People with a small terrace want a chair in which they can swing gently while they read or talk. They need a one-person, high-backed glider chair. Its base stands still on level paving, and its seat glides forward and back, pushed by the sitter's feet. It stays outdoors all season in rain and strong sun, and should be dry to sit on soon after a shower. The rhythm should be slow and easy.

The chair is sold by post. The buyer puts it together with ordinary hand tools. We expect to sell 20,000 a year.

We are an outdoor furniture maker with metalworking, woodworking, sewing and finishing departments. Outside suppliers offer castings, forgings, extrusions, mouldings, textiles, springs, bearings and fasteners.

| Need | Target or limit |
|---|---|
| Sitter | 100 kg |
| Push on the back, chair held | 350 N |
| Load on one armrest, chair held | 600 N down |
| 600 N on the seat's front edge, glided fully forward | does not tip |
| Highest point of the seat | 400 to 500 mm |
| Seat width | 450 mm or more |
| Back above the seat | 600 mm or more |
| Glide, measured at the knees | 140 mm or more |
| Moving parts above the floor, occupied | 20 mm or more |
| Finger room where moving parts pass others | 16 mm or more |
| Footprint at rest | 700 wide × 1,000 mm deep at most |
| Longest packed piece | 1,000 mm |
| Mass | 13 kg at most |
| Glide life without grease | 500,000 cycles |
| Factory cost | €75 at most |

The designer's answer:

**Loads, and how the seat should move**

A 100 kg sitter weighs 981 N. I size for 1,110 N, or 555 N a side, and take 410 N on the back and 700 N on one armrest.

Rollers on a track would glide level, but grit gets into tracks outdoors. Hanging links need only pivots. Parallel links of 185 mm would swing in 2π√(0.185/9.81) = 0.86 s, which is hurried. A 1.5 s rhythm would need links of about 560 mm, with pivots above the seat. Instead I keep 185 mm and splay the links by 21°, with the upper pivots 592 mm apart and the lower ones 459 mm. The seat then tilts a little as it travels, and the sitter's weight follows a flatter path, which slows the swing.

**Which frame goes outside**

Base, links and seat frame lie side by side. A 40 mm tube, 19.5 mm of finger room, a 14 mm link, another 19.5 mm and a second tube make 133 mm a side. With the base outside, the chair would have the steadier stance, but it would be 2 × (306 + 53 + 40) = 798 mm wide, and 734 mm even with the narrowest seat and the least finger room. That breaks the 700 mm limit. So the base goes inside, under the seat, and the chair is 624 mm wide over its bolt heads. The price would be a stance only 426 mm wide, which the arms overhang: 122 × 213 / 73 = 356 N on the middle of one arm would tip the empty chair, and less would do at its outer edge.

So each leg stands on an outrigger, 133 mm of the frame tube laid flat, which carries the foot out under the arm's outer edge. With 700 N on one arm a foot takes up to 700 × 741 / 850 = 610 N, and the outrigger has 610 × 75 / 900 = 51 MPa beside the leg. The seat frame passes about 30 mm from it.

The seat's side rails stand 239 mm from the middle and the links 239.5 mm. The sitter's weight therefore acts almost in the plane of the links and hardly tips the side frames inward, though their posts must carry the 47 mm offset out to the tube.

**One tube for the frames**

The frames take about 10.4 m of tube. In steel of 40 × 14 × 1.2 mm that is 10.1 kg, against 6.7 kg for my aluminium section. Steel would bring the chair to about 16 kg, and it would rust from inside at every drilled hole. I choose 6063, extruded as a 40 × 14 mm tube with three cavities.

Sixteen bolt holes cross this tube. Sixteen sleeves would cost money and handling, so the narrow edges are 3 mm thick and bear the bolts directly. The wide faces are 1.9 mm and the webs 1.4 mm. One section for arches, outriggers, base bars, side loops, arms and cross rails also means one die, which serves the cost limit.

If one side's whole 555 N hangs on the rear pivot, the leg arch bends with 555 × 149 × 701 / 850 = 68 Nm. The section modulus at the hole is about 830 mm³, so the stress is 82 MPa. Aged 6063 yields at about 170.

The tube is bent soft, welded, and then aged in an oven, so no frame needs quenching. Bends have radii of 75 mm or more, and the pivot holes keep clear of them. Welded cavities get 3 mm vents or drains.

**Eight pivots that never see grease**

Ball bearings would rust, and eight a chair would strain the cost. I use bought flanged plastic bushes, which run dry and can be pushed out and replaced. Each turns on a hard-anodised aluminium spacer, clamped to the tube's edge by an M8 bolt. The spacer's 18 mm collar also makes the finger room. At 555 N a bush sees 555 / (12 × 8) = 5.8 MPa.

At 80,000 links a year, die casting pays. One A380 link serves all four places. Its boss takes a round tie tube, which makes each pair swing together and resists sway. The tie is extruded with a screw port, so an M6 screw at each end draws it tight.

**Ending the glide before the chair tips**

Gravity limits ordinary gliding, but a hard push needs a stop. Short bars under the arches carry rubber caps that meet the links' bosses. Forward, the rear links stop 29° from plumb. Rearward, the front links stop at 49°. The knees travel 163 mm between the two.

At the rear stop the middle of the back moves about 5.3 times as fast as the bosses. A 410 N push there, with the chair held and empty, therefore puts 410 × 5.3 / 2, or about 1,100 N, on each front cap. The caps are still to be tested.

**Seat and back**

Slats would hold water and add weight. Two panels of PVC-coated polyester mesh drain at once. Each side edge carries a bought keder tape with a 7 mm bead, which slides into a rail's 8 mm channel behind a 4 mm slot. The cloth is cut 8 mm narrow, and bowed spreader bars force the rails apart. The bars stand 68 mm clear of the cloth in the middle; I estimate that a sitter sags it by 45 mm.

A rail in one piece from knee to head would measure 1,067 mm end to end, too long for the carton. I split it above the hip and join it with a 28 × 6 mm plate of 6061-T6 outside each rail. With 410 N on the back, each plate takes 205 N × 0.27 m = 55 Nm. Across the rail bolt's hole that is 55,000 / 758 = 73 MPa.

M8 bolts clamp the rails' closed chamber with 12 / (0.2 × 0.008) = 7.5 kN. With 2.5 mm sides and belly it would bear about 9.4 kN by estimate. But the buyer tightens by feel, and 18 Nm on a slippery thread gives 18 / (0.15 × 0.008) = 15 kN. The walls' strength in bending grows with the square of their thickness, so I make them 3.5 mm, which should bear 9.4 × (3.5 / 2.5)² = 18 kN.

The web under the channel takes about half the clamp load, over some 18 mm of its length. At 1.7 mm it would have 7,500 / (18 × 1.7) = 245 MPa and yield. At 3 mm it has about 145, even where the bolt's hole skims it. The other walls are 1.7 mm.

The buyer's M8 bolts also clamp the frame tube, and four of them the lower pivot spacers. At 15 kN the tube's wide faces would have 7,500 / (18 × 1.9) = 219 MPa beside the bolt, above their yield, and the spacer's journal 15,000 / 56 = 268 MPa, close to its own. The tube may dent and the journal swell in its bush. So the carton must hold a hex key that slips at 12 Nm. Even a slippery thread then gives only 10 kN, with 146 MPa in the tube and 179 in the journal. The key isn't in the design yet. Both parts are still to be tested with overtightened bolts.

**Making and assembly**

The plates are stamped and the spacers cut or turned from thick tube. Feet, end caps, spreader plugs and bumpers are moulded. Fasteners, bushes and keder tape are bought.

1. Weld the base, the side frames and the cross rails with their tapped end blocks, age them and powder coat them. Plastics, rubber and cloth follow.
2. Press in feet, bumpers and bushes. Screw each pair of links to its tie and hang it on the base.
3. Slide the rails onto the slack cloth, spring in the spreaders and cap the rails. This needs a forcing tool, so it is done in the factory.
4. Splice seat to back, bolt panels and cross rails between the side frames, and bolt this chair to the lower link eyes.

**Check against the brief**

- Sitter: met by hand sums at 1,110 N for the frames, with 82 MPa in the arch. The cloth and the spreaders, which I estimate at 95 MPa, are to be tested.
- Back, 350 N: met by hand sums at 410 N for the metal parts, with about 121 MPa in the front tie tube. The rubber caps, and tipping rearward at the rear stop, are to be tested.
- Armrest, 600 N: met by hand sums. With 700 N in its middle the arm has about 91 MPa. With all of it at the arm's rear end, the loop's lower rear bend has about 98 and the leg arch, which its outrigger also twists, up to about 120.
- Welds: not shown. The frames' sums above are for plain tube, which is stronger than the zone beside a weld; welded frames must be load-tested before release.
- Forward tipping: met. At the forward stop the seat's lip is about 7 mm ahead of the toes, so 600 N overturns with 4 Nm. The chair's own 125 N acts more than 0.3 m behind them and gives over 37 Nm.
- Seat height: met, 446 mm. Seat width: met, 500 mm over the rails. Back: met, 683 mm above the seat.
- Glide: met, 163 mm.
- Floor clearance: 238 − 185 − 24 = 29 mm empty. I estimate 25 mm occupied; to be tested.
- Finger room: met where parts pass, with about 18 mm at the least, between a boss and the arch. Missed at the four bumpers, which close on the bosses. They are tucked under the arches. Before release a rubber bellows from arch to boss must enclose each bumper, so that no finger gets between; its grip on the boss, crowded by the link's rib and the tie, is to be worked out, and its life and its drag on the swing are to be tested.
- Footprint: met, 624 × 890 mm. Longest piece: met, the 890 mm base.
- Mass: about 12.8 kg as drawn, within the limit. That leaves 0.2 kg for the bellows, whose mass is still to be worked out.
- Glide life and rhythm: to be tested.
- Weather and standing still: not shown. Drying time, fading, grip on wet paving and the swelling of the nylon bushes are to be tested.
- Hand tools: met. The buyer needs 4 and 5 mm hex keys and 10 and 13 mm spanners.
- Cost: not costed. Parts, labour and packing must be added up against the €75 before release. The single frame tube, the common link, the plain bushes and the missing sleeves serve it.

One miss remains, the finger room at the four bumpers. One weak spot remains too: an overtightened bolt may dent the frame tube or swell a pivot spacer, until the slipping key is supplied. The model still lacks the bellows.

design.py (build123d, millimetres) builds the pieces and their assembly, and ends with product, the parts list, where each made piece names the folder of its shop programs. Its other words: bodies: what moves as one, the first standing still; joins: how the copies of a body hold; joints: a tree, each at 0 in the pose drawn; holds_by: the pair that keeps a setting, or hand, or load; stops: copies that meet at the end of a range; loops: pins that close a linkage; order: each copy with the way it comes from, and how far; show: about six seconds of the product at work; seat: steadied by a rider; carries: the load of its use; yearly: how many are made in a year; spec: the ratings, loads, sizes and flows of such a product.

FILE: design.py
"""Outdoor sling glider: a seat frame that hangs on four links from a standing base."""
from functools import cache
from math import acos, atan2, cos, degrees, radians, sin, tan

from build123d import *


def ahead(point, length, angle):
    """The (y, z) that lies so far from a point, at an angle above the rearward horizontal."""
    return point[0] + length * cos(radians(angle)), point[1] + length * sin(radians(angle))


# Flat ribbed tube. Its narrow edges are thick and flat, so that they bear the bolts that cross it
TUBE_W, TUBE_T, TUBE_R = 40, 14, 1
TUBE_WALL, TUBE_EDGE, TUBE_WEB, CAVITY_R = 1.9, 3, 1.4, 0.5  # three cavities
GROOVE_X, GROOVE_R = 6.4, 0.6
CAVITY_X = (TUBE_W - 2 * TUBE_EDGE + TUBE_WEB) / 3
CAVITY = (CAVITY_X - TUBE_WEB, TUBE_T - 2 * TUBE_WALL)
VENT_D = 3  # vents for welding and drains for rain

# Button head screws ISO 7380, class 8.8, with washers ISO 7089 and lock nuts: M8 is tightened to 12 Nm, M6 to 5 Nm
BOLT_D, SCREW_D = 8, 6
HEADS = {BOLT_D: (14, 4.4, 5), SCREW_D: (10.5, 3.3, 4)}  # across, high, key
NUTS = {BOLT_D: (13, 6.8, 9.2), SCREW_D: (10, 5.2, 7)}  # across flats, height of the hexagon, height
WASHER, SMALL_WASHER, WASHER_T = (8.4, 16), (6.4, 12), 1.6
PIVOT_HOLE, BOLT_HOLE, SCREW_HOLE = 8.5, 9, 6.6

# Base. Paths are centre lines: (y, z) at the ends, (y, z, bend radius) at the corners
ARCH_X, ARCH_Z, ARCH_R = 193, 238, 85
FRONT_LEG_Y, REAR_LEG_Y = -324, 526
SOLE_T = 3
ARCH = [(FRONT_LEG_Y, SOLE_T + TUBE_T), (FRONT_LEG_Y, ARCH_Z, ARCH_R), (REAR_LEG_Y, ARCH_Z, ARCH_R), (REAR_LEG_Y, SOLE_T + TUBE_T)]  # the legs stand on outriggers
PIVOT_Y = (-215, 377)
BAR_INSET = 55  # the rear bar mirrors the front one
BAR_L = 2 * ARCH_X - TUBE_W
STRETCHER_Z = 72  # a third bar ties the rear legs

# Links
LINK_L, SPLAY = 185, 21
EYE_D, LINK_W, LINK_T, NECK_R = 48, 32, 14, 20
LINK_WEB, LINK_RIB, POCKET_R, ROOT_R, HUB_D = 3, 3.5, 1.5, 0.8, 29
BOSS_AT, BOSS_D, BOSS_H = 60, 29, 50
GUSSET_L, GUSSET_H = 54, 42
OUTER_DRAFT, POCKET_DRAFT, BOSS_DRAFT, CORE_DRAFT = 2, 4.5, 1, 2
BUSH_BORE, BUSH_D, BUSH_L, FLANGE_D, FLANGE_T = 12, 14, 8, 20, 1  # flanged plain bush 12 x 14 x 9, in an H7 seat
CAST_BORE, LEAD_IN, RECESS_D = 12.4, 0.6, 22  # cored hole and mouth of each seat; the recess behind it takes the bolt's head or nut
SOCKET_D, SOCKET_DEPTH, SOCKET_FLOOR, CORE_D = 20.5, 25, 5, 22
TIE_D, TIE_WALL = 20, 1.5  # each pair of links is tied against sway
PORT_D, PORT_BOSS, SPOKE_T, PORT_THREAD = 5, 10, 1.4, 18  # a screw port runs along the tie, tapped M6 at each end
COLLAR_D, COLLAR_L = 18, 18  # of the pivot spacer; it leaves room for a finger on each side of the link
JOURNAL_D, SPACER_BORE, SPACER_CHAMFER = BUSH_BORE - 0.1, 8.4, 0.3  # the bolt clamps the spacer, and the bush turns on its journal
END_PLAY = 0.5  # at each flange, and twice that at the washer; it takes up the width of the welded base
JOURNAL_L = FLANGE_T + BUSH_L + 3 * END_PLAY
EYES, BOSS_TOP = [(0, 0), (LINK_L, 0)], LINK_T / 2 + BOSS_H
SEATS = [Plane((x, 0, way * LINK_T / 2), x_dir=(1, 0, 0), z_dir=(0, 0, way)) for (x, _), way in zip(EYES, (1, -1))]  # each flange faces its tube
LINK_GAP = COLLAR_L + END_PLAY + FLANGE_T
LINK_X = ARCH_X + TUBE_W / 2 + LINK_GAP + LINK_T / 2
TIE_L = 2 * (LINK_X - BOSS_TOP + SOCKET_DEPTH)
HANG = (SPLAY - 90, -SPLAY - 90)
UPPER = [(y, ARCH_Z) for y in PIVOT_Y]
LOWER = [ahead(pivot, LINK_L, angle) for pivot, angle in zip(UPPER, HANG)]

# Stubs welded under the arches point at the links' bosses, and end the glide on rubber caps while the sitter is still behind the front feet
STOP = (49, 29)  # of the front and the rear links from plumb; the front tie stays 22 from the base bar
STUB_D, STUB_SLOPE = 16, 40
BUMPER_FLOOR, BUMPER_WALL, BUMPER_SKIRT, BUMPER_TIGHT = 6, 3, 12, 0.5
BOSS_R = BOSS_D / 2 - (LINK_GAP + TUBE_W / 2 - STUB_D / 2) * tan(radians(BOSS_DRAFT))  # where the bumper meets it
STUB_TIPS = [ahead(ahead(pivot, BOSS_AT, way * angle - 90), BOSS_R + BUMPER_FLOOR, 90 - way * (90 - STUB_SLOPE)) for pivot, way, angle in zip(UPPER, (1, -1), STOP)]
STUB_L = [(ARCH_Z - TUBE_T / 2 - z) / sin(radians(STUB_SLOPE)) for _, z in STUB_TIPS]

# Side frames
LOOP_X, LOOP_Z = LINK_X + LINK_T / 2 + LINK_GAP + TUBE_W / 2, LOWER[0][1]
OUTRIGGER_L = LOOP_X - ARCH_X + TUBE_W  # from the leg's inner edge to the arm's outer edge
LOOP = [(-132, 605), (-232, 375, 800), (-280, LOOP_Z, 75), (482, LOOP_Z, 75), (311, 522, 100), (326, 625)]
LOOP_DRAIN = (0, sum(PIVOT_Y) / 2, LOOP_Z - TUBE_T / 2)
ARM_R = 1250
ARMREST = ((150, 624), -143, 333)  # crown, and the y of its two ends before they are mitred
LOWER_ARM = ((235, 555), -184, 312)
ARM_DRAIN = 28  # from the lower arm's low, front end
CROSS_Z, BLOCK_L = (353, 325), 14  # heights of the cross rails; the block at each of their ends
CROSS_L = 2 * (LOOP_X - BLOCK_L) - TUBE_W

# Sling rails. Their paths run on the bolt line, RAIL_TOP below the face that carries the cloth
RAIL_W, RAIL_H, RAIL_TOP, RAIL_R = 22, 30, 16.5, 2
BELLY_R = 8  # leaves the sides flat round the bolt holes
RAIL_WALL, CHANNEL_D, SLOT_W = 1.7, 8, 4  # a web under the channel props the sides against the bolts
CHAMBER_WALL, CHAMBER_WEB = 3.5, 3  # sides and belly of the closed chamber, which the bolts clamp, and the web that props them
CHANNEL_V = RAIL_WALL + CHANNEL_D / 2 - RAIL_TOP
CHAMBER_V = CHANNEL_V + CHANNEL_D / 2 + CHAMBER_WEB
RAIL_SPACER, RAIL_GAP = (BOLT_HOLE, 16), 16
RAIL_X = LOOP_X - TUBE_W / 2 - RAIL_GAP - RAIL_W / 2
HIP, SEAT_TILT, BACK_ANGLE, KNEE_DROP = (272, 324), 12, 78, 30
JOINT_AT, JOINT_GAP = 135, 3
RAIL_BEND = 4 * RAIL_H  # the tightest that the section bears, at knee, hip and head
KNEE = ahead(HIP, -533, -SEAT_TILT)
SEAT = [ahead(KNEE, -62, KNEE_DROP), (*KNEE, RAIL_BEND), (*HIP, RAIL_BEND), ahead(HIP, JOINT_AT, BACK_ANGLE)]
BACK = [ahead(HIP, JOINT_AT + JOINT_GAP, BACK_ANGLE), (*ahead(HIP, 292, BACK_ANGLE), 600), (397, 786, 300), (402, 1046, RAIL_BEND), (492, 1115)]
SPLICE_W, SPLICE_T = 28, 6  # a plate outside each pair of rails joins seat and back
SPLICE_AT = (20, 90)  # its screws, from the end of each rail
SEAT_DRAIN = 490  # along the rail
CAP_T, PLUG_L, PLUG_WALL = 2.5, 15, 2
RIBS, RIB_TIGHT, RIB_LAND, RIB_ANGLE = 3, 0.5, 2.5, 17  # barbed ribs round each plug, squeezed in the bare tube
CATCH_AT, CATCH_W, CATCH_H, CATCH_HOLE = 11, 2.6, 1.3, 4.5  # each cap's barb snaps into a hole in the rail's belly

# Spreaders are sprung in between the slung rails, and the cloth's pull traps them. They bow 68 clear of it, and a sitter sags it by about 45
SPREADER_D, SPREADER_WALL, SPREADER_SLOPE, SPREADER_R = 20, 2, 22, 520
SEAT_SPREADERS, BACK_SPREADERS = (220, 540), (110, 665)  # along the rails
PEG_D, PEG_L, PEG_HOLE, PEG_COLLAR = 8, 6, 8.5, 3  # each end has a plug, whose peg stands square in the corner of the belly
SHANK_D, SHANK_L, SHANK_WALL, PLUG_DRAFT = SPREADER_D - 2 * SPREADER_WALL - 0.3, 15, 2.5, 0.6
BELLY_CENTRE = (RAIL_W / 2 - BELLY_R, RAIL_H - RAIL_TOP - BELLY_R)
SPREADER_END = ahead((BELLY_CENTRE[0] - RAIL_X, BELLY_CENTRE[1]), BELLY_R + PEG_COLLAR, SPREADER_SLOPE)

# Slings. The pocket with its spline is a keder tape, sewn under each side edge
STRETCH = 8  # the cloth is cut so much too narrow, and the keders are sewn flush with its edges; it is drawn as cut, hems unstitched
CLOTH_T, HEM_L, HEM_R, SLING_GAP = 1, 15, 1, 20
BEAD_D, BEAD_LIFT, NECK_W, FLAP_W = 7, 0.5, 3, 24
CLOTH_V = -RAIL_TOP - 1.5 * CLOTH_T
SLING_W, HEM_W = 2 * RAIL_X + NECK_W - STRETCH, 2 * (RAIL_X - FLAP_W - 1)
FOLD = HEM_R + CLOTH_T
SEAT_MARGINS, BACK_MARGINS = (FOLD, SLING_GAP + 2 * FOLD - JOINT_GAP), (0, FOLD)  # bare rail at the two ends of each sling


def path(corners, plane=Plane.YZ):
    with BuildLine(plane) as line:
        FilletPolyline(*[c[:2] for c in corners], radius=[c[2] for c in corners[1:-1]])
    return line.wire()


def arm_path(crown, front_y, rear_y):
    centre = (crown[0], crown[1] - ARM_R)
    front, rear = (ahead(centre, ARM_R, degrees(acos((y - crown[0]) / ARM_R))) for y in (front_y, rear_y))
    with BuildLine(Plane.YZ) as line:
        ThreePointArc(front, crown, rear)
    return line.wire()


def spreader_path():
    x, y = SPREADER_END
    return path([(x, y), (0, y - x * tan(radians(SPREADER_SLOPE)), SPREADER_R), (-x, y)], Plane.XY)


def sling_path(corners, margins):
    rail = path(corners)
    return rail.trim(margins[0] / rail.length, 1 - margins[1] / rail.length)


def station(line, distance):
    """The cross-section's plane so far along a path: x across the chair, z along the path."""
    return Plane(line @ (distance / line.length), x_dir=(1, 0, 0), z_dir=line % (distance / line.length))


def post_station(side, other):
    """Where a path or a height meets the front (0) or rear (1) post."""
    loop = path(LOOP)
    post = loop.trim(side / 2, (side + 1) / 2)
    other = other if isinstance(other, Wire) else Edge.make_line((0, -1000, other), (0, 1000, other))
    point = post.distance_to_with_closest_points(other)[1]
    return Plane(point, x_dir=(1, 0, 0), z_dir=loop.tangent_at(point))


def mitre(side):
    """The plane that halves the corner between post and armrest; its z points into the post."""
    post, arm = post_station(side, arm_path(*ARMREST)), arm_path(*ARMREST)
    along = arm.tangent_at(arm.distance_to_with_closest_points(post.origin)[1])
    return Plane(post.origin, x_dir=(1, 0, 0), z_dir=(post.z_dir - along) * (1 - 2 * side))


def post_face(side):
    """The post's inner face where the lower arm meets it; its z points into the post."""
    post = post_station(side, arm_path(*LOWER_ARM))
    return Plane(post.origin - post.y_dir * TUBE_T / 2, x_dir=(1, 0, 0), z_dir=post.y_dir)


def belly(corners, distance):
    """A rail's belly so far from its start (or, if negative, from its end); z points out of it."""
    rail = path(corners)
    section = station(rail, distance % rail.length)
    return Plane(section.origin + section.y_dir * (RAIL_H - RAIL_TOP), z_dir=section.y_dir)


def peg_seats(corners, distances, side):
    """Where the spreaders' pegs enter the left (-1) or right (1) rail; z points out of it."""
    (x, y), (dx, dy) = ahead(BELLY_CENTRE, BELLY_R, SPREADER_SLOPE), ahead((0, 0), 1, SPREADER_SLOPE)
    peg = Plane((-side * x, y, 0), z_dir=(-side * dx, dy, 0))
    return [Plane(station(path(corners), distance).location * peg.location) for distance in distances]


def arm_drain():
    """The lower arm's underside at its low end; z points out of it."""
    section = station(arm_path(*LOWER_ARM), ARM_DRAIN)
    return Plane(section.origin + section.y_dir * TUBE_T / 2, x_dir=(1, 0, 0), z_dir=section.y_dir)


def yz(plane):
    return plane.origin.Y, plane.origin.Z


CROSS = [post_station(side, z) for side, z in enumerate(CROSS_Z)]
RAIL_BOLTS = [yz(post_station(side, path(rail))) for side, rail in enumerate((SEAT, BACK))]
CROSS_BOLTS = [yz(plane) for plane in CROSS]
SEAT_SCREWS = [yz(station(path(SEAT), path(SEAT).length - at)) for at in SPLICE_AT]
BACK_SCREWS = [yz(station(path(BACK), at)) for at in SPLICE_AT]
SPLICE = Plane((0, *SEAT[-1]), x_dir=(0, *ahead((0, 0), 1, BACK_ANGLE - 90)), z_dir=(1, 0, 0))
SPLICE_HOLES = [(SPLICE.to_local_coords(Vector(0, *point)), d) for points, d in ((SEAT_SCREWS + BACK_SCREWS, SCREW_HOLE), (RAIL_BOLTS[1:], BOLT_HOLE)) for point in points]


def cross_holes(points, diameter):
    """Holes across the chair at these (y, z)."""
    with BuildPart(mode=Mode.PRIVATE) as holes:
        with BuildSketch(Plane.YZ), Locations(*points):
            Circle(diameter / 2)
        extrude(amount=TUBE_W, both=True)
    return holes.part


def past(plane):
    """What is cut off a tube's end: all that lies just behind a plane."""
    return plane * Box(2 * TUBE_W, 2 * TUBE_W, TUBE_W, align=(Align.CENTER, Align.CENTER, Align.MAX), mode=Mode.PRIVATE)


@cache
def tube_section():
    with BuildSketch() as section:
        RectangleRounded(TUBE_W, TUBE_T, TUBE_R)
        with GridLocations(2 * GROOVE_X, TUBE_T, 2, 2):
            Circle(GROOVE_R, mode=Mode.SUBTRACT)
        with GridLocations(CAVITY_X, 0, 3, 1):
            RectangleRounded(*CAVITY, CAVITY_R, mode=Mode.SUBTRACT)
    return section.face()


@cache
def rail_outline(inset=0, top=-RAIL_TOP, corner=RAIL_R):
    """A flat top over a rounded belly; y points away from the sitter."""
    x, bottom, belly = RAIL_W / 2 - inset, RAIL_H - RAIL_TOP - inset, BELLY_R - inset
    with BuildSketch(mode=Mode.PRIVATE) as outline:
        Polygon((-x, top), (x, top), (x, bottom), (-x, bottom), align=None)
        fillet(outline.vertices().group_by(Axis.Y)[0], corner)
        fillet(outline.vertices().group_by(Axis.Y)[-1], belly)
    return outline.face()


def chamber(play):
    """What fits the rail's closed chamber, with so much play all round."""
    return rail_outline(CHAMBER_WALL + play, CHAMBER_V + play, 1)


@cache
def rail_section():
    with BuildSketch() as pockets:
        with Locations((0, CHANNEL_V)):
            Rectangle(RAIL_W - 2 * RAIL_WALL, CHANNEL_D)
            Rectangle(CHANNEL_D + 2 * RAIL_WALL, CHANNEL_D, mode=Mode.SUBTRACT)
        fillet(pockets.vertices(), 1)
    with BuildSketch() as section:
        add(rail_outline())
        add([chamber(0), pockets.sketch], mode=Mode.SUBTRACT)
        with Locations((0, CHANNEL_V)):
            Circle(CHANNEL_D / 2, mode=Mode.SUBTRACT)
            Rectangle(SLOT_W, CHANNEL_D, align=(Align.CENTER, Align.MAX), mode=Mode.SUBTRACT)
        fillet(section.vertices().filter_by_position(Axis.X, -SLOT_W * 0.6, SLOT_W * 0.6).filter_by_position(Axis.Y, -RAIL_TOP - 1, CHANNEL_V), 0.5)
    return section.face()


def tie_section():
    with BuildSketch() as voids:
        Circle(TIE_D / 2 - TIE_WALL)
        Circle(PORT_BOSS / 2, mode=Mode.SUBTRACT)
        with PolarLocations(TIE_D / 4, 3):
            Rectangle(TIE_D / 2, SPOKE_T, mode=Mode.SUBTRACT)
        fillet(voids.vertices(), CAVITY_R)
    with BuildSketch() as section:
        Circle(TIE_D / 2)
        Circle(PORT_D / 2, mode=Mode.SUBTRACT)
        add(voids.sketch, mode=Mode.SUBTRACT)
    return section.face()


def swept(section, line):
    with BuildPart(mode=Mode.PRIVATE) as stock:
        with BuildSketch(station(line, 0)):
            add(section)
        sweep(path=line)
    return stock.part


def make_leg_arch():
    with BuildPart() as arch:
        add(swept(tube_section(), path(ARCH)))
        add(cross_holes(UPPER, PIVOT_HOLE), mode=Mode.SUBTRACT)
    return arch.part


def stub(length):
    """Round bar, square at z = 0 and mitred to lie under the arch."""
    with BuildPart(mode=Mode.PRIVATE) as bar:
        Cylinder(STUB_D / 2, length + STUB_D, align=(Align.CENTER, Align.CENTER, Align.MIN))
        split(bisect_by=Plane((0, 0, length), z_dir=(0, *ahead((0, 0), 1, STUB_SLOPE))), keep=Keep.BOTTOM)
    return bar.part


def make_front_stub():
    return stub(STUB_L[0])


def make_rear_stub():
    return stub(STUB_L[1])


def make_base_bar():
    with BuildPart() as bar:
        with BuildSketch():
            add(tube_section())
        extrude(amount=BAR_L / 2, both=True)
        with GridLocations(CAVITY_X, 0, 3, 1), Locations(Plane.XZ.offset(TUBE_T / 2)):
            Hole(VENT_D / 2, TUBE_T / 2)  # a vent under each cavity
    return bar.part


def make_outrigger():
    """Its outer end is at z = 0, and y points up. The leg drains into it, and it drains through its open inner end."""
    with BuildPart() as bar:
        with BuildSketch():
            add(tube_section())
        extrude(amount=OUTRIGGER_L)
        with Locations(Plane((0, TUBE_T / 2, OUTRIGGER_L - TUBE_W / 2), x_dir=(0, 0, 1), z_dir=(0, 1, 0))), GridLocations(CAVITY_X, 0, 3, 1):
            Hole(VENT_D / 2, TUBE_T / 2)  # under each of the leg's cavities
    return bar.part


def make_side_loop():
    with BuildPart() as loop:
        add(swept(tube_section(), path(LOOP)))
        add([past(mitre(side)) for side in (0, 1)], mode=Mode.SUBTRACT)
        add([cross_holes(LOWER, PIVOT_HOLE), cross_holes(RAIL_BOLTS + CROSS_BOLTS, BOLT_HOLE)], mode=Mode.SUBTRACT)
        with Locations(Location(LOOP_DRAIN, (180, 0, 0))), GridLocations(CAVITY_X, 0, 3, 1):
            Hole(VENT_D / 2, TUBE_T / 2)
    return loop.part


def make_armrest():
    with BuildPart() as arm:
        add(swept(tube_section(), arm_path(*ARMREST)))
        add([past(-mitre(side)) for side in (0, 1)], mode=Mode.SUBTRACT)
    return arm.part


def make_lower_arm():
    with BuildPart() as arm:
        add(swept(tube_section(), arm_path(*LOWER_ARM)))
        add([past(-post_face(side)) for side in (0, 1)], mode=Mode.SUBTRACT)
        with Locations(arm_drain()), GridLocations(CAVITY_X, 0, 3, 1):
            Hole(VENT_D / 2, TUBE_T / 2)
    return arm.part


def make_cross_rail():
    with BuildPart() as rail:
        with BuildSketch():
            add(tube_section())
        extrude(amount=CROSS_L / 2, both=True)
        with GridLocations(CAVITY_X, 0, 3, 1), Locations(Plane.XZ.offset(TUBE_T / 2)):
            Hole(VENT_D / 2, TUBE_T / 2)  # a vent behind each cavity
    return rail.part


def make_end_block():
    with BuildPart() as block:
        with BuildSketch():
            RectangleRounded(TUBE_W, TUBE_T, TUBE_R)
        extrude(amount=BLOCK_L)
        Hole(BOLT_D / 2)  # tapped M8
    return block.part


def make_seat_rail(side):
    with BuildPart() as rail:
        add(swept(rail_section(), path(SEAT)))
        add([cross_holes(RAIL_BOLTS[:1], BOLT_HOLE), cross_holes(SEAT_SCREWS, SCREW_HOLE)], mode=Mode.SUBTRACT)
        with Locations(*peg_seats(SEAT, SEAT_SPREADERS, side)):
            Hole(PEG_HOLE / 2, BELLY_R)
        with Locations(belly(SEAT, SEAT_DRAIN)):
            Hole(VENT_D / 2, BELLY_R)
        with Locations(belly(SEAT, CATCH_AT)):
            Hole(CATCH_HOLE / 2, BELLY_R)
    return rail.part


def make_back_rail(side):
    with BuildPart() as rail:
        add(swept(rail_section(), path(BACK)))
        add([cross_holes(RAIL_BOLTS[1:], BOLT_HOLE), cross_holes(BACK_SCREWS, SCREW_HOLE)], mode=Mode.SUBTRACT)
        with Locations(*peg_seats(BACK, BACK_SPREADERS, side)):
            Hole(PEG_HOLE / 2, BELLY_R)
        with Locations(belly(BACK, -CATCH_AT)):
            Hole(CATCH_HOLE / 2, BELLY_R)
    return rail.part


def make_splice_plate():
    """It follows the bolt line round the hip, from the first screw to the last."""
    line = path([KNEE, (*HIP, RAIL_BEND), BACK_SCREWS[-1]])
    line = line.trim(1 - (2 * SPLICE_AT[-1] + JOINT_GAP) / line.length, 1)
    with BuildPart() as plate:
        with BuildSketch():
            SlotArc(SPLICE.to_local_coords(line), SPLICE_W)
            for centre, diameter in SPLICE_HOLES:
                with Locations(centre):
                    Circle(diameter / 2, mode=Mode.SUBTRACT)
        extrude(amount=SPLICE_T, dir=(0, 0, 1))
    return plate.part


def make_spreader():
    line = spreader_path()
    with BuildPart() as bar:
        with BuildSketch(Plane(line @ 0, z_dir=line % 0)):
            Circle(SPREADER_D / 2)
            Circle(SPREADER_D / 2 - SPREADER_WALL, mode=Mode.SUBTRACT)
        sweep(path=line)
    return bar.part

def make_spreader_plug():
    """The shank stands on z = 0 and goes into the spreader; collar and peg lie below."""
    shank, collar, peg, draft = SHANK_D / 2, SPREADER_D / 2, PEG_D / 2, tan(radians(PLUG_DRAFT))
    lean, tip = SHANK_L * draft, -PEG_COLLAR - PEG_L
    with BuildPart() as plug:
        with BuildSketch(Plane.XZ) as profile:
            Polygon((0, tip), (peg - PEG_L * draft, tip), (peg, -PEG_COLLAR), (collar - PEG_COLLAR * draft, -PEG_COLLAR), (collar, 0), (shank, 0), (shank - lean, SHANK_L),
                    (shank - SHANK_WALL, SHANK_L), (shank - SHANK_WALL - lean, 0), (peg - SHANK_WALL, 0), (peg - SHANK_WALL - PEG_L * draft, -PEG_L), (0, -PEG_L), align=None)
            fillet(profile.vertices().filter_by(lambda v: v.X > 0 and v.Y != -PEG_COLLAR and (v.Y != 0 or v.X < shank)), ROOT_R)
        revolve(axis=Axis.Z)
    return plug.part

def link_blank():
    """The upper eye is at the origin; the boss for the tie tube points along z."""
    with BuildSketch() as outline:
        with Locations(*EYES):
            Circle(EYE_D / 2)
        Rectangle(LINK_L, LINK_W, align=(Align.MIN, Align.CENTER))
        fillet(outline.vertices().filter_by_position(Axis.X, 1, LINK_L - 1).filter_by(lambda v: abs(v.Y) > 1), NECK_R)
    with BuildSketch() as pockets:
        Rectangle(LINK_L, LINK_W - 2 * LINK_RIB, align=(Align.MIN, Align.CENTER))
        Rectangle(3 * LINK_L, LINK_RIB, mode=Mode.SUBTRACT)
        with Locations(*EYES):
            Circle(EYE_D / 2, mode=Mode.SUBTRACT)
        with Locations((BOSS_AT, 0)):
            Circle(BOSS_D / 2 + 0.5, mode=Mode.SUBTRACT)
        fillet(pockets.vertices(), POCKET_R)
        with Locations(*EYES):
            Circle(EYE_D / 2 - LINK_RIB)
            Circle(HUB_D / 2, mode=Mode.SUBTRACT)
    with BuildPart() as gusset:
        with BuildSketch(Plane.XY.offset(LINK_T / 2)), Locations((BOSS_AT, 0)):
            Rectangle(GUSSET_L + 2, LINK_RIB - 0.2, align=(Align.MIN, Align.CENTER))
        extrude(amount=GUSSET_H, taper=BOSS_DRAFT)
        split(bisect_by=Plane((BOSS_AT + GUSSET_L, 0, LINK_T / 2), z_dir=(-GUSSET_H, 0, -GUSSET_L)))
    bore, recess, draft = CAST_BORE / 2, RECESS_D / 2, tan(radians(POCKET_DRAFT))
    with BuildPart() as cored:
        with BuildSketch(Plane.XZ) as profile:
            Polygon((0, -LINK_T), (recess, -LINK_T), (recess - (LINK_T - BUSH_L) * draft, -BUSH_L), (bore, -BUSH_L), (bore, -LINK_T / 2),
                    (bore + (LINK_T / 2 - 1) * draft, -1), (BUSH_D / 2 + LEAD_IN, 0), (0, 0), align=None)
            fillet(profile.vertices().sort_by(Axis.X)[-2], ROOT_R)
        revolve(axis=Axis.Z)
    with BuildPart() as link:
        extrude(outline.sketch, LINK_T / 2, taper=OUTER_DRAFT)
        extrude(Pos(Z=LINK_T / 2) * pockets.sketch, (LINK_T - LINK_WEB) / 2, dir=(0, 0, -1), taper=POCKET_DRAFT, mode=Mode.SUBTRACT)
        fillet(link.edges().filter_by_position(Axis.Z, LINK_WEB / 2 - 0.01, LINK_WEB / 2 + 0.01).filter_by(Plane.XY), ROOT_R)
        mirror(about=Plane.XY)
        add(gusset)
        with BuildSketch(Plane.XY.offset(LINK_T / 2)), Locations((BOSS_AT, 0)):
            Circle(BOSS_D / 2)
        extrude(amount=BOSS_H, taper=BOSS_DRAFT)
        with BuildSketch(Plane.XY.offset(-LINK_T / 2)), Locations((BOSS_AT, 0)):
            Circle(CORE_D / 2)
        extrude(amount=LINK_T + BOSS_H - SOCKET_DEPTH - SOCKET_FLOOR, taper=CORE_DRAFT, mode=Mode.SUBTRACT)
        fillet(link.edges(Select.LAST).sort_by(Axis.Z)[-1], ROOT_R)
        with Locations(*SEATS):
            add(cored, mode=Mode.SUBTRACT)
    return link.part


def make_link():
    with BuildPart() as link:
        add(link_blank())
        with Locations(*SEATS):
            Hole(BUSH_D / 2)
        with Locations((BOSS_AT, 0, BOSS_TOP)):
            CounterBoreHole(SCREW_HOLE / 2, SOCKET_D / 2, SOCKET_DEPTH)
    return link.part


def make_tie_tube():
    with BuildPart() as tube:
        extrude(tie_section(), TIE_L / 2, both=True)
        with Locations(Plane.XY.offset(TIE_L / 2), Plane.YX.offset(TIE_L / 2)):
            Hole(SCREW_D / 2, PORT_THREAD)
    return tube.part


def ring(bore, outside, length):
    with BuildPart(mode=Mode.PRIVATE) as sleeve:
        with BuildSketch():
            Circle(outside / 2)
            Circle(bore / 2, mode=Mode.SUBTRACT)
        extrude(amount=length)
    return sleeve.part


def make_pivot_spacer():
    """The collar stands on the tube's edge at z = 0."""
    with BuildPart() as spacer:
        add(ring(SPACER_BORE, COLLAR_D, COLLAR_L))
        add(ring(SPACER_BORE, JOURNAL_D, COLLAR_L + JOURNAL_L))
        chamfer(spacer.faces().sort_by(Axis.Z)[-1].outer_wire().edges(), SPACER_CHAMFER)
    return spacer.part


def make_rail_spacer():
    return ring(*RAIL_SPACER, RAIL_GAP)


def make_splice_spacer():
    return ring(*RAIL_SPACER, RAIL_GAP - SPLICE_T)


def plug(outline, bore):
    """A hollow peg on z = 0, made of ribs: each is a tight land, then a lead-in."""
    with BuildPart(mode=Mode.PRIVATE) as peg:
        for rib in range(RIBS):
            extrude(Pos(Z=rib * PLUG_L / RIBS) * outline, RIB_LAND, dir=(0, 0, 1))
            extrude(peg.faces().sort_by(Axis.Z)[-1], PLUG_L / RIBS - RIB_LAND, taper=RIB_ANGLE)
        extrude(Pos(Z=PLUG_L) * bore, PLUG_L - 0.2, dir=(0, 0, -1), taper=1, mode=Mode.SUBTRACT)
        fillet(peg.edges(Select.LAST).group_by(Axis.Z)[0], PLUG_WALL / 3)
    return peg.part


def make_foot():
    """It plugs the outrigger's outer end, and its sole lies under the tube."""
    outline, bore = (RectangleRounded(CAVITY[0] - 2 * inset, CAVITY[1] - 2 * inset, r).face() for inset, r in ((-RIB_TIGHT, 2), (PLUG_WALL, 1)))
    under = -TUBE_T / 2
    with BuildPart() as foot:
        with BuildSketch(Plane.YZ):
            Polygon((under, TUBE_W), (under - SOLE_T, TUBE_W), (under - SOLE_T, -SOLE_T), (-under, -SOLE_T), (-under, 0), (under, 0), align=None)
        extrude(amount=TUBE_W / 2, both=True)
        with GridLocations(2 * CAVITY_X, 0, 2, 1):
            add(plug(outline, bore))
        with GridLocations(CAVITY_X, 0, 3, 1):
            Hole(VENT_D / 2)
    return foot.part


def make_rail_cap():
    with BuildPart() as cap:
        extrude(rail_outline(), CAP_T, dir=(0, 0, -1), taper=3)
        fillet(cap.faces().sort_by(Axis.Z)[0].edges(), 1)
        add(plug(chamber(-RIB_TIGHT), chamber(PLUG_WALL)))
        with BuildSketch(Plane.YZ), Locations((RAIL_H - RAIL_TOP - CHAMBER_WALL, CATCH_AT - CATCH_W / 2)):
            Polygon((0, 0), (CATCH_H, 0), (CATCH_H, CATCH_W / 4), (0, CATCH_W), align=None)
        extrude(amount=CATCH_W / 2, both=True)
    return cap.part


def make_bumper():
    """A cap whose floor lies under z = 0, on the end of its stub; the skirt is stretched over the stub."""
    with BuildPart() as cap:
        with Locations((0, 0, -BUMPER_FLOOR)):
            Cylinder(STUB_D / 2 + BUMPER_WALL, BUMPER_FLOOR + BUMPER_SKIRT, align=(Align.CENTER, Align.CENTER, Align.MIN))
        fillet(cap.faces().sort_by(Axis.Z)[0].edges(), BUMPER_WALL)
        with Locations((0, 0, BUMPER_SKIRT)):
            CounterSinkHole(STUB_D / 2 - BUMPER_TIGHT, STUB_D / 2 + BUMPER_TIGHT, BUMPER_SKIRT)
    return cap.part


def sling(corners, margins):
    """A cloth panel, with each end folded under between the keders."""
    line = sling_path(corners, margins)
    with BuildSketch() as cloth, Locations((0, CLOTH_V)):
        Rectangle(SLING_W, CLOTH_T)
    with BuildPart() as hem:
        with BuildSketch(Plane.YZ), Locations((CLOTH_V + CLOTH_T / 2 + HEM_R, 0)):
            Circle(HEM_R + CLOTH_T)
            Circle(HEM_R, mode=Mode.SUBTRACT)
            Rectangle(HEM_L, HEM_L, align=(Align.CENTER, Align.MIN), mode=Mode.SUBTRACT)
            with Locations((HEM_R, 0)):
                Rectangle(CLOTH_T, HEM_L, align=Align.MIN)
        extrude(amount=HEM_W / 2, both=True)
    with BuildPart() as panel:
        add(swept(cloth.face(), line))
        with Locations(station(line, 0), station(line, line.length).location * Rot(Y=180)):
            add(hem)
    return panel.part


def make_seat_sling():
    return sling(SEAT, SEAT_MARGINS)


def make_back_sling():
    return sling(BACK, BACK_MARGINS)


def make_keder(corners, margins, side):
    """The bead lies in the rail's channel; the flap comes up through the slot and turns inboard."""
    flap_v = -RAIL_TOP - CLOTH_T
    with BuildSketch() as section:
        with Locations((0, CHANNEL_V - BEAD_LIFT)):
            Circle(BEAD_D / 2)
        with Locations((0, flap_v)):
            Rectangle(NECK_W, CHANNEL_V - flap_v, align=(Align.CENTER, Align.MIN))
        with Locations((-side * FLAP_W / 2, flap_v)):
            Rectangle(FLAP_W, CLOTH_T, align=(Align.CENTER, Align.MIN))
    return swept(section.face(), sling_path(corners, margins))


def make_bolt(d, length):
    """Button head screw ISO 7380."""
    head_d, head_h, key = HEADS[d]
    with BuildPart() as bolt:
        with BuildSketch(Plane.XZ):
            with BuildLine():
                Polyline((0.35 * d, head_h), (0, head_h), (0, -length), (d / 2, -length), (d / 2, 0), (head_d / 2, 0), (head_d / 2, 0.08 * d))
                RadiusArc((head_d / 2, 0.08 * d), (0.35 * d, head_h), -d)
            make_face()
        revolve(axis=Axis.Z)
        with BuildSketch(Plane.XY.offset(head_h)):
            RegularPolygon(key / 2, 6, major_radius=False)
        extrude(amount=-d / 3, mode=Mode.SUBTRACT)
    return bolt.part


def make_lock_nut(d):
    """Nylon-insert nut ISO 7040."""
    flats, hex_h, height = NUTS[d]
    with BuildPart() as nut:
        with BuildSketch():
            RegularPolygon(flats / 2, 6, major_radius=False)
        extrude(amount=hex_h)
        with BuildSketch(Plane.XY.offset(hex_h)):
            Circle(0.47 * flats)
        extrude(amount=height - hex_h, taper=20)
        Hole(d / 2)
    return nut.part


def make_bush():
    """The flange lies on z = 0."""
    with BuildPart() as bush:
        Cylinder(BUSH_D / 2, BUSH_L, align=(Align.CENTER, Align.CENTER, Align.MAX))
        chamfer(bush.faces().sort_by(Axis.Z)[0].edges(), LEAD_IN)
        Cylinder(FLANGE_D / 2, FLANGE_T, align=(Align.CENTER, Align.CENTER, Align.MIN))
        Hole(BUSH_BORE / 2)
    return bush.part


SIDES = (-1, 1)


def outward(x, points, way=1):
    """Places on both sides, x from the middle, with z pointing outward (or inward)."""
    return [Plane((side * x, *p), x_dir=(0, 1, 0), z_dir=(way * side, 0, 0)).location for p in points for side in SIDES]


def hanging(x, pivot, angle, side):
    return Plane((side * x, *pivot), x_dir=(0, *ahead((0, 0), 1, angle)), z_dir=(-side, 0, 0)).location


if __name__ == "__main__":
    seat, back, bow = path(SEAT), path(BACK), spreader_path()
    loop_in, loop_out, arch_in, arch_out = (x + way * TUBE_W / 2 for x in (LOOP_X, ARCH_X) for way in (-1, 1))
    rail_in, rail_out, spacer_l = RAIL_X - RAIL_W / 2, RAIL_X + RAIL_W / 2, COLLAR_L + JOURNAL_L
    links = [hanging(LINK_X, pivot, angle, side) for pivot, angle in zip(UPPER, HANG) for side in SIDES]
    bars = [Plane((0, y, ARCH_Z), x_dir=(0, 1, 0), z_dir=(1, 0, 0)).location for y in (PIVOT_Y[0] + BAR_INSET, PIVOT_Y[1] - BAR_INSET)]
    stretcher = Plane((0, REAR_LEG_Y, STRETCHER_Z), x_dir=(0, 0, -1), z_dir=(1, 0, 0)).location
    outriggers = [hanging(loop_out, (y, SOLE_T + TUBE_T / 2), 90 + 90 * side, side) for y in (FRONT_LEG_Y, REAR_LEG_Y) for side in SIDES]
    stubs = [Pos(0, *tip) * Rot(Z=turn) * Rot(X=STUB_SLOPE - 90) * Rot(Z=180) for tip, turn in zip(STUB_TIPS, (0, 180))]
    crosses = [Plane(post.origin, x_dir=post.z_dir, z_dir=(-1, 0, 0)).location for post in CROSS]
    spreaders = [station(rail, s).location for rail, at in ((seat, SEAT_SPREADERS), (back, BACK_SPREADERS)) for s in at]
    plugs = [Plane(bow @ end, z_dir=(bow % end) * (1 - 2 * end)).location for end in (0, 1)]
    cap_ends = [station(seat, 0).location, station(back, back.length).location * Rot(Y=180)]
    screws = SEAT_SCREWS + BACK_SCREWS

    def copies(piece, places, lift=0):
        return [place * Pos(Z=lift) * piece for place in places]

    def pair(x, *places):
        return [Pos(X=side * x) * place for place in places or [Pos()] for side in SIDES]

    pivot_heads, rail_heads, cross_heads = outward(arch_out + spacer_l, UPPER) + outward(loop_out, LOWER), outward(loop_out, RAIL_BOLTS), outward(loop_out, CROSS_BOLTS)
    nuts = outward(arch_in, UPPER, -1) + outward(loop_in - spacer_l, LOWER, -1) + outward(rail_in, RAIL_BOLTS, -1)

    assembly = Compound(children=[
        *copies(make_leg_arch(), pair(ARCH_X)),  # Leg arch
        *copies(make_base_bar(), [*bars, stretcher]),  # Base bar
        *copies(make_outrigger(), outriggers),  # Outrigger
        *copies(make_foot(), outriggers),  # Foot
        *copies(make_front_stub(), pair(ARCH_X, stubs[0])),  # Front stub
        *copies(make_rear_stub(), pair(ARCH_X, stubs[1])),  # Rear stub
        *copies(make_bumper(), pair(ARCH_X, *stubs)),  # Bumper
        *copies(make_link(), links),  # Link
        *copies(make_tie_tube(), [hanging(0, *link, 1) * Pos(X=BOSS_AT) for link in zip(UPPER, HANG)]),  # Tie tube
        *copies(make_bolt(SCREW_D, 20), [link * Pos(BOSS_AT, 0, BOSS_TOP - SOCKET_DEPTH - SOCKET_FLOOR) * Rot(Y=180) for link in links]),  # Tie screw
        *copies(make_bush(), [link * eye.location for eye in SEATS for link in links]),  # Bush
        *copies(make_pivot_spacer(), outward(arch_out, UPPER) + outward(loop_in, LOWER, -1)),  # Pivot spacer
        *copies(make_bolt(BOLT_D, 85), pivot_heads, WASHER_T),  # Pivot bolt
        *copies(ring(*WASHER, WASHER_T), pivot_heads + rail_heads + cross_heads + nuts),  # Washer
        *copies(make_lock_nut(BOLT_D), nuts, WASHER_T),  # Lock nut
        *copies(make_side_loop(), pair(LOOP_X)),  # Side loop
        *copies(make_armrest(), pair(LOOP_X)),  # Armrest
        *copies(make_lower_arm(), pair(LOOP_X)),  # Lower arm
        *copies(make_cross_rail(), crosses),  # Cross rail
        *copies(make_end_block(), [cross * Rot(Y=turn) * Pos(Z=CROSS_L / 2) for cross in crosses for turn in (0, 180)]),  # End block
        Pos(X=-RAIL_X) * make_seat_rail(-1),  # Left seat rail-1
        Pos(X=RAIL_X) * make_seat_rail(1),  # Right seat rail-1
        Pos(X=-RAIL_X) * make_back_rail(-1),  # Left back rail-1
        Pos(X=RAIL_X) * make_back_rail(1),  # Right back rail-1
        *copies(make_splice_plate(), pair(rail_out + SPLICE_T / 2, SPLICE.location), -SPLICE_T / 2),  # Splice plate
        *copies(make_bolt(SCREW_D, 40), outward(rail_out + SPLICE_T, screws)),  # Splice screw
        *copies(ring(*SMALL_WASHER, WASHER_T), outward(rail_in, screws, -1)),  # Splice washer
        *copies(make_lock_nut(SCREW_D), outward(rail_in, screws, -1), WASHER_T),  # Splice nut
        *copies(make_spreader(), spreaders),  # Spreader
        *copies(make_spreader_plug(), [spreader * end for spreader in spreaders for end in plugs]),  # Spreader plug
        *copies(make_rail_cap(), pair(RAIL_X, *cap_ends)),  # Rail cap
        Pos() * make_seat_sling(),  # Seat sling-1
        Pos() * make_back_sling(),  # Back sling-1
        Pos(X=-RAIL_X) * make_keder(SEAT, SEAT_MARGINS, -1),  # Left seat keder-1
        Pos(X=RAIL_X) * make_keder(SEAT, SEAT_MARGINS, 1),  # Right seat keder-1
        Pos(X=-RAIL_X) * make_keder(BACK, BACK_MARGINS, -1),  # Left back keder-1
        Pos(X=RAIL_X) * make_keder(BACK, BACK_MARGINS, 1),  # Right back keder-1
        *copies(make_rail_spacer(), outward(loop_in, RAIL_BOLTS[:1], -1)),  # Rail spacer
        *copies(make_splice_spacer(), outward(loop_in, RAIL_BOLTS[1:], -1)),  # Splice spacer
        *copies(make_bolt(BOLT_D, 95), rail_heads, WASHER_T),  # Rail bolt
        *copies(make_bolt(BOLT_D, 55), cross_heads, WASHER_T),  # Cross bolt
    ])


reach = Vector(ahead(UPPER[0], LINK_L, STOP[0] - 90)) - Vector(UPPER[1])
span = LOWER[1][0] - LOWER[0][0]
FORWARD = SPLAY - STOP[1]
REARWARD = degrees(atan2(reach.Y, reach.X) + acos((LINK_L**2 + reach.length**2 - span**2) / (2 * LINK_L * reach.length))) - HANG[1]


def named(piece, *numbers):
    return [f"{piece}-{n}" for n in numbers]


def put(names, way, travel=40):
    return {"put": names, "from": way, "travel": travel}


def put_pairs(piece, numbers, way=1, travel=40):
    """Odd copies are on the left and even ones on the right; they come from outside, or from inside."""
    return [put([f"{piece}-{n}" for n in numbers if n % 2 == odd], [way * (1 - 2 * odd), 0, 0], travel) for odd in (1, 0)]


def group(name, *steps):
    return {"group": name, "steps": list(steps)}


def bolt_steps(bolt, numbers, washers, travel):
    return *put_pairs("Washer", washers), *put_pairs(bolt, numbers, 1, travel)


def nut_steps(numbers):
    return *put_pairs("Washer", [n + 16 for n in numbers], -1, 20), *put_pairs("Lock nut", numbers, -1, 20)


def link_steps(n):
    """A link with its two bushes pressed in, and a spacer pushed into each."""
    inside, outside = (RIGHT, LEFT) if n % 2 else (LEFT, RIGHT)
    return group(f"link {n}", {"put": named("Link", n)}, *[put(named(piece, k), way) for piece in ("Bush", "Pivot spacer") for k, way in ((n, inside), (n + 4, outside))])


def link_pair_steps(name, n):
    return group(name, {"put": named("Tie tube", n)}, link_steps(2 * n - 1), put([f"@link {2 * n - 1}"], LEFT), link_steps(2 * n), put([f"@link {2 * n}"], RIGHT),
                 *put_pairs("Tie screw", (2 * n - 1, 2 * n), 1, 60))


def side_steps(name, n):
    return group(name, {"put": named("Side loop", n)}, put(named("Lower arm", n), RIGHT, 50), put(named("Armrest", n), RIGHT, 50))


def spreader_steps(panel, n, section):
    """A tool forces the slung rails apart while a spreader goes in from behind."""
    plugs = [put(named("Spreader plug", 2 * n - 1 + end), list(section.x_dir * (spreader_path() % end).X * (2 * end - 1) - section.y_dir * sin(radians(SPREADER_SLOPE)))) for end in (0, 1)]
    apart = {f"{name} {panel} rail-1": [side * (PEG_L + 2), 0, 0] for name, side in zip(("Left", "Right"), SIDES)}
    return group(f"spreader {n}", {"put": named("Spreader", n)}, *plugs), {**put([f"@spreader {n}"], list(section.y_dir)), "aside": apart}


def panel_steps(panel, corners, distances, numbers, cap_way):
    """The loose rails are slid onto the slack cloth, which the spreaders then stretch."""
    return group(panel, {"put": [f"Left {panel} rail-1"]},
                 group(f"{panel} cloth", {"put": [f"{panel.title()} sling-1"]}, put([f"Left {panel} keder-1"], LEFT), put([f"Right {panel} keder-1"], RIGHT)),
                 {"put": [f"@{panel} cloth"], "along": f"Left {panel} rail-1"}, {"put": [f"Right {panel} rail-1"], "along": f"Right {panel} keder-1"},
                 *[step for n, distance in zip(numbers, distances) for step in spreader_steps(panel, n, station(path(corners), distance))],
                 put(named("Rail cap", *numbers), cap_way))


def link_body(n):
    return named("Tie tube", n) + [c for piece in ("Link", "Tie screw", "Bush") for c in named(piece, 2 * n - 1, 2 * n)] + named("Bush", 2 * n + 3, 2 * n + 4)


def made(folder, material="aluminium 6063-T6", finish="#1c1f26 paint"):
    return {"folder": folder, "material": material, "finish": finish}


LEFT, RIGHT, UP, DOWN = [-1, 0, 0], [1, 0, 0], [0, 0, 1], [0, 0, -1]
UP_THE_BACK = [0, *ahead((0, 0), 1, BACK_ANGLE)]
TWO, FOUR, NEXT_FOUR, LAST_FOUR = (1, 2), (1, 2, 3, 4), (5, 6, 7, 8), (9, 10, 11, 12)
EIGHT = FOUR + NEXT_FOUR
RED = "#a81a17 fabric"

BLACK_STEEL = "black paint"  # zinc flake under a black top coat
RAILS = [f"{side} {panel} rail" for panel in ("seat", "back") for side in ("Left", "Right")]
KEDERS = {f"{side} {panel} keder": panel.title() + " sling" for panel in ("seat", "back") for side in ("Left", "Right")}

product = {
    "name": "Sling glider chair",
    "yearly": 20000,

    "pieces": {  # paint is powder coat; the 6063 is quenched at the press, bent and welded in T4, and then aged to T6 in the oven
        "Leg arch": made("leg_arch"),
        "Base bar": made("base_bar"),
        "Outrigger": made("outrigger"),
        "Front stub": made("front_stub"),
        "Rear stub": made("rear_stub"),
        "Side loop": made("side_loop"),
        "Armrest": made("armrest"),
        "Lower arm": made("lower_arm"),
        "Cross rail": made("cross_rail"),
        "End block": {**made("end_block"), "threads": [{"male": False, "d": BOLT_D, "pitch": 1.25, "from": [0, 0, 0], "to": [0, 0, BLOCK_L]}]},
        **{name: made(name.lower().replace(" ", "_")) for name in RAILS},
        "Splice plate": made("splice_plate", "aluminium 6061-T6"),
        "Spreader": made("spreader"),
        "Spreader plug": made("spreader_plug", "PA6-GF30", "black plastic"),
        "Tie tube": {**made("tie_tube", finish="black paint"),
                     "threads": [{"male": False, "d": SCREW_D, "pitch": 1, "from": [0, 0, side * TIE_L / 2], "to": [0, 0, side * (TIE_L / 2 - PORT_THREAD)]} for side in SIDES]},
        "Pivot spacer": made("pivot_spacer", "aluminium 6061-T6", "black anodised"),
        "Rail spacer": made("rail_spacer", "aluminium 6061-T6", "black paint"),
        "Splice spacer": made("splice_spacer", "aluminium 6061-T6", "black paint"),
        "Link": made("link", "aluminium A380", "black paint"),
        "Foot": made("foot", "TPE", "black plastic"),
        "Rail cap": made("rail_cap", "TPE", "black plastic"),
        "Bumper": made("bumper", "rubber EPDM", "black rubber"),
        "Seat sling": made("seat_sling", "fabric", RED),
        "Back sling": made("back_sling", "fabric", RED),
        **{name: {"bought": "keder tape 7 mm, PVC spline in a polyester pocket, cut to length", "material": "fabric", "finish": RED, "grams": 35} for name in KEDERS},
        "Bush": {"bought": "flanged plain bush 12 x 14 x 9, flange 20, plastic", "material": "filled pa6 with solid lubricant", "finish": "dark grey plastic", "grams": 0.8},
        "Pivot bolt": {"bought": "ISO7380 M8x85", "finish": BLACK_STEEL},
        "Washer": {"bought": "ISO7089 M8", "finish": BLACK_STEEL},
        "Lock nut": {"bought": "ISO7040 M8", "finish": BLACK_STEEL},
        "Rail bolt": {"bought": "ISO7380 M8x95", "finish": BLACK_STEEL},
        "Cross bolt": {"bought": "ISO7380 M8x55", "finish": BLACK_STEEL},  # with a nylon locking patch
        "Tie screw": {"bought": "ISO7380 M6x20", "finish": BLACK_STEEL},  # with a nylon locking patch
        "Splice screw": {"bought": "ISO7380 M6x40", "finish": BLACK_STEEL},
        "Splice washer": {"bought": "ISO7089 M6", "finish": BLACK_STEEL},
        "Splice nut": {"bought": "ISO7040 M6", "finish": BLACK_STEEL},
    },
    "bodies": {
        "base": named("Leg arch", *TWO),
        "front links": link_body(1),
        "rear links": link_body(2),
        "seat": [
            *[c for piece in ("Side loop", "Armrest", "Lower arm", "Cross rail", "Splice plate", "Rail spacer", "Splice spacer") for c in named(piece, *TWO)],
            *[c for piece in ("End block", "Spreader", "Rail cap", "Rail bolt", "Cross bolt") for c in named(piece, *FOUR)],
            *[c for piece in ("Spreader plug", "Splice screw", "Splice washer", "Splice nut") for c in named(piece, *EIGHT)],
            *[c for piece in ("Pivot spacer", "Pivot bolt", "Lock nut") for c in named(piece, *NEXT_FOUR)],
            *[f"{piece}-1" for piece in ("Seat sling", "Back sling", *KEDERS, *RAILS)], *named("Lock nut", *LAST_FOUR), *named("Washer", *range(5, 17), *range(21, 29)),
        ],
    },
    "joins": [  # all welds are TIG, dressed before the powder coat
        *[[f"Base bar-{n}", f"Leg arch-{k}", "weld"] for n in (1, 2, 3) for k in TWO],
        *[[f"{end} stub-{n}", f"Leg arch-{n}", "weld"] for end in ("Front", "Rear") for n in TWO],
        *[[f"{arm}-{n}", f"Side loop-{n}", "weld"] for arm in ("Armrest", "Lower arm") for n in TWO],
        *[[f"End block-{n}", f"Cross rail-{(n + 1) // 2}", "weld"] for n in FOUR],
        *[[f"Outrigger-{n}", f"Leg arch-{2 - n % 2}", "weld"] for n in FOUR],
        *[[f"Foot-{n}", f"Outrigger-{n}", "press"] for n in FOUR],
        *[[f"Rail cap-{n}", f"{rail}-1", "snap"] for n, rail in zip(FOUR, RAILS)],
        *[[f"Bumper-{n}", stub, "press"] for n, stub in zip(FOUR, named("Front stub", *TWO) + named("Rear stub", *TWO))],
        *[[f"Bush-{k}", f"Link-{n}", "press"] for n in FOUR for k in (n, n + 4)],
        *[[f"{keder}-1", f"{cloth}-1", "sew"] for keder, cloth in KEDERS.items()],
    ],
    "joints": [  # nothing holds the glide: the sitter's feet push, and weight swings it back; the loop limits the other two hinges
        {"name": "glide", "type": "hinge", "on": "base", "moves": "rear links", "at": [0, *UPPER[1]], "axis": RIGHT, "range": [FORWARD, REARWARD], "holds_by": "hand"},
        {"name": "rear hanger", "type": "hinge", "on": "rear links", "moves": "seat", "at": [0, *LOWER[1]], "axis": RIGHT},
        {"name": "front swing", "type": "hinge", "on": "base", "moves": "front links", "at": [0, *UPPER[0]], "axis": RIGHT},
    ],
    "loops": [{"between": ["front links", "seat"], "at": [0, *LOWER[0]], "axis": RIGHT}],
    "stops": [{"joint": "glide", "at": REARWARD, "between": ["Link-1", "Bumper-1"]}, {"joint": "glide", "at": FORWARD, "between": ["Link-3", "Bumper-3"]}],
    "order": [  # each welded frame is aged and coated after its last weld
        {"put": ["Leg arch-1"]}, put(named("Base bar", 1, 2, 3), RIGHT), put(["Leg arch-2"], RIGHT), put(named("Front stub", *TWO) + named("Rear stub", *TWO), DOWN),
        put(named("Outrigger", *FOUR), DOWN), *put_pairs("Foot", FOUR, 1, 50), *[put(named("Bumper", *pair), [0, *ahead((0, 0), -1, angle)]) for pair, angle in ((TWO, STUB_SLOPE), ((3, 4), 180 - STUB_SLOPE))],
        *[step for n, name in zip(TWO, ("front links", "rear links")) for step in (link_pair_steps(name, n), put([f"@{name}"], DOWN, 300))],
        *bolt_steps("Pivot bolt", FOUR, FOUR, 90), *nut_steps(FOUR),
        group("chair",
              panel_steps("seat", SEAT, SEAT_SPREADERS, TWO, [0, *ahead((0, 0), -1, KNEE_DROP)]), {"put": ["@seat"]}, *put_pairs("Splice plate", TWO),
              panel_steps("back", BACK, BACK_SPREADERS, (3, 4), list(path(BACK) % 1)), put(["@back"], UP_THE_BACK, 130),
              *put_pairs("Splice screw", EIGHT, 1, 50), *put_pairs("Splice washer", EIGHT, -1, 20), *put_pairs("Splice nut", EIGHT, -1, 20),
              *put_pairs("Rail spacer", TWO), *put_pairs("Splice spacer", TWO),
              side_steps("left side", 1), put(["@left side"], LEFT),
              *[step for n in TWO for step in (group(f"cross {n}", {"put": named("Cross rail", n)}, *put_pairs("End block", (2 * n - 1, 2 * n))), put([f"@cross {n}"], RIGHT))],
              side_steps("right side", 2), put(["@right side"], RIGHT),
              *bolt_steps("Cross bolt", FOUR, range(13, 17), 60), *bolt_steps("Rail bolt", FOUR, LAST_FOUR, 100), *nut_steps(LAST_FOUR)),
        put(["@chair"], UP, 300),
        *bolt_steps("Pivot bolt", NEXT_FOUR, NEXT_FOUR, 90), *nut_steps(NEXT_FOUR),
    ],
    "show": [{"move": {"glide": angle}, "seconds": seconds} for angle, seconds in ((21, 0.8), (-7.5, 1.3), (20, 1.3), (-7, 1.3), (0, 0.9))],
    "carries": [{"on": ["Seat sling-1"], "newtons": 1110}],
    "spec": {"size": [624, 890, 1130], "grams": 12800,
             "loads": [{"on": "Back sling-1", "newtons": 410, "way": [0, 1, 0]}, {"on": "Armrest-2", "newtons": 700, "way": DOWN}]},
}
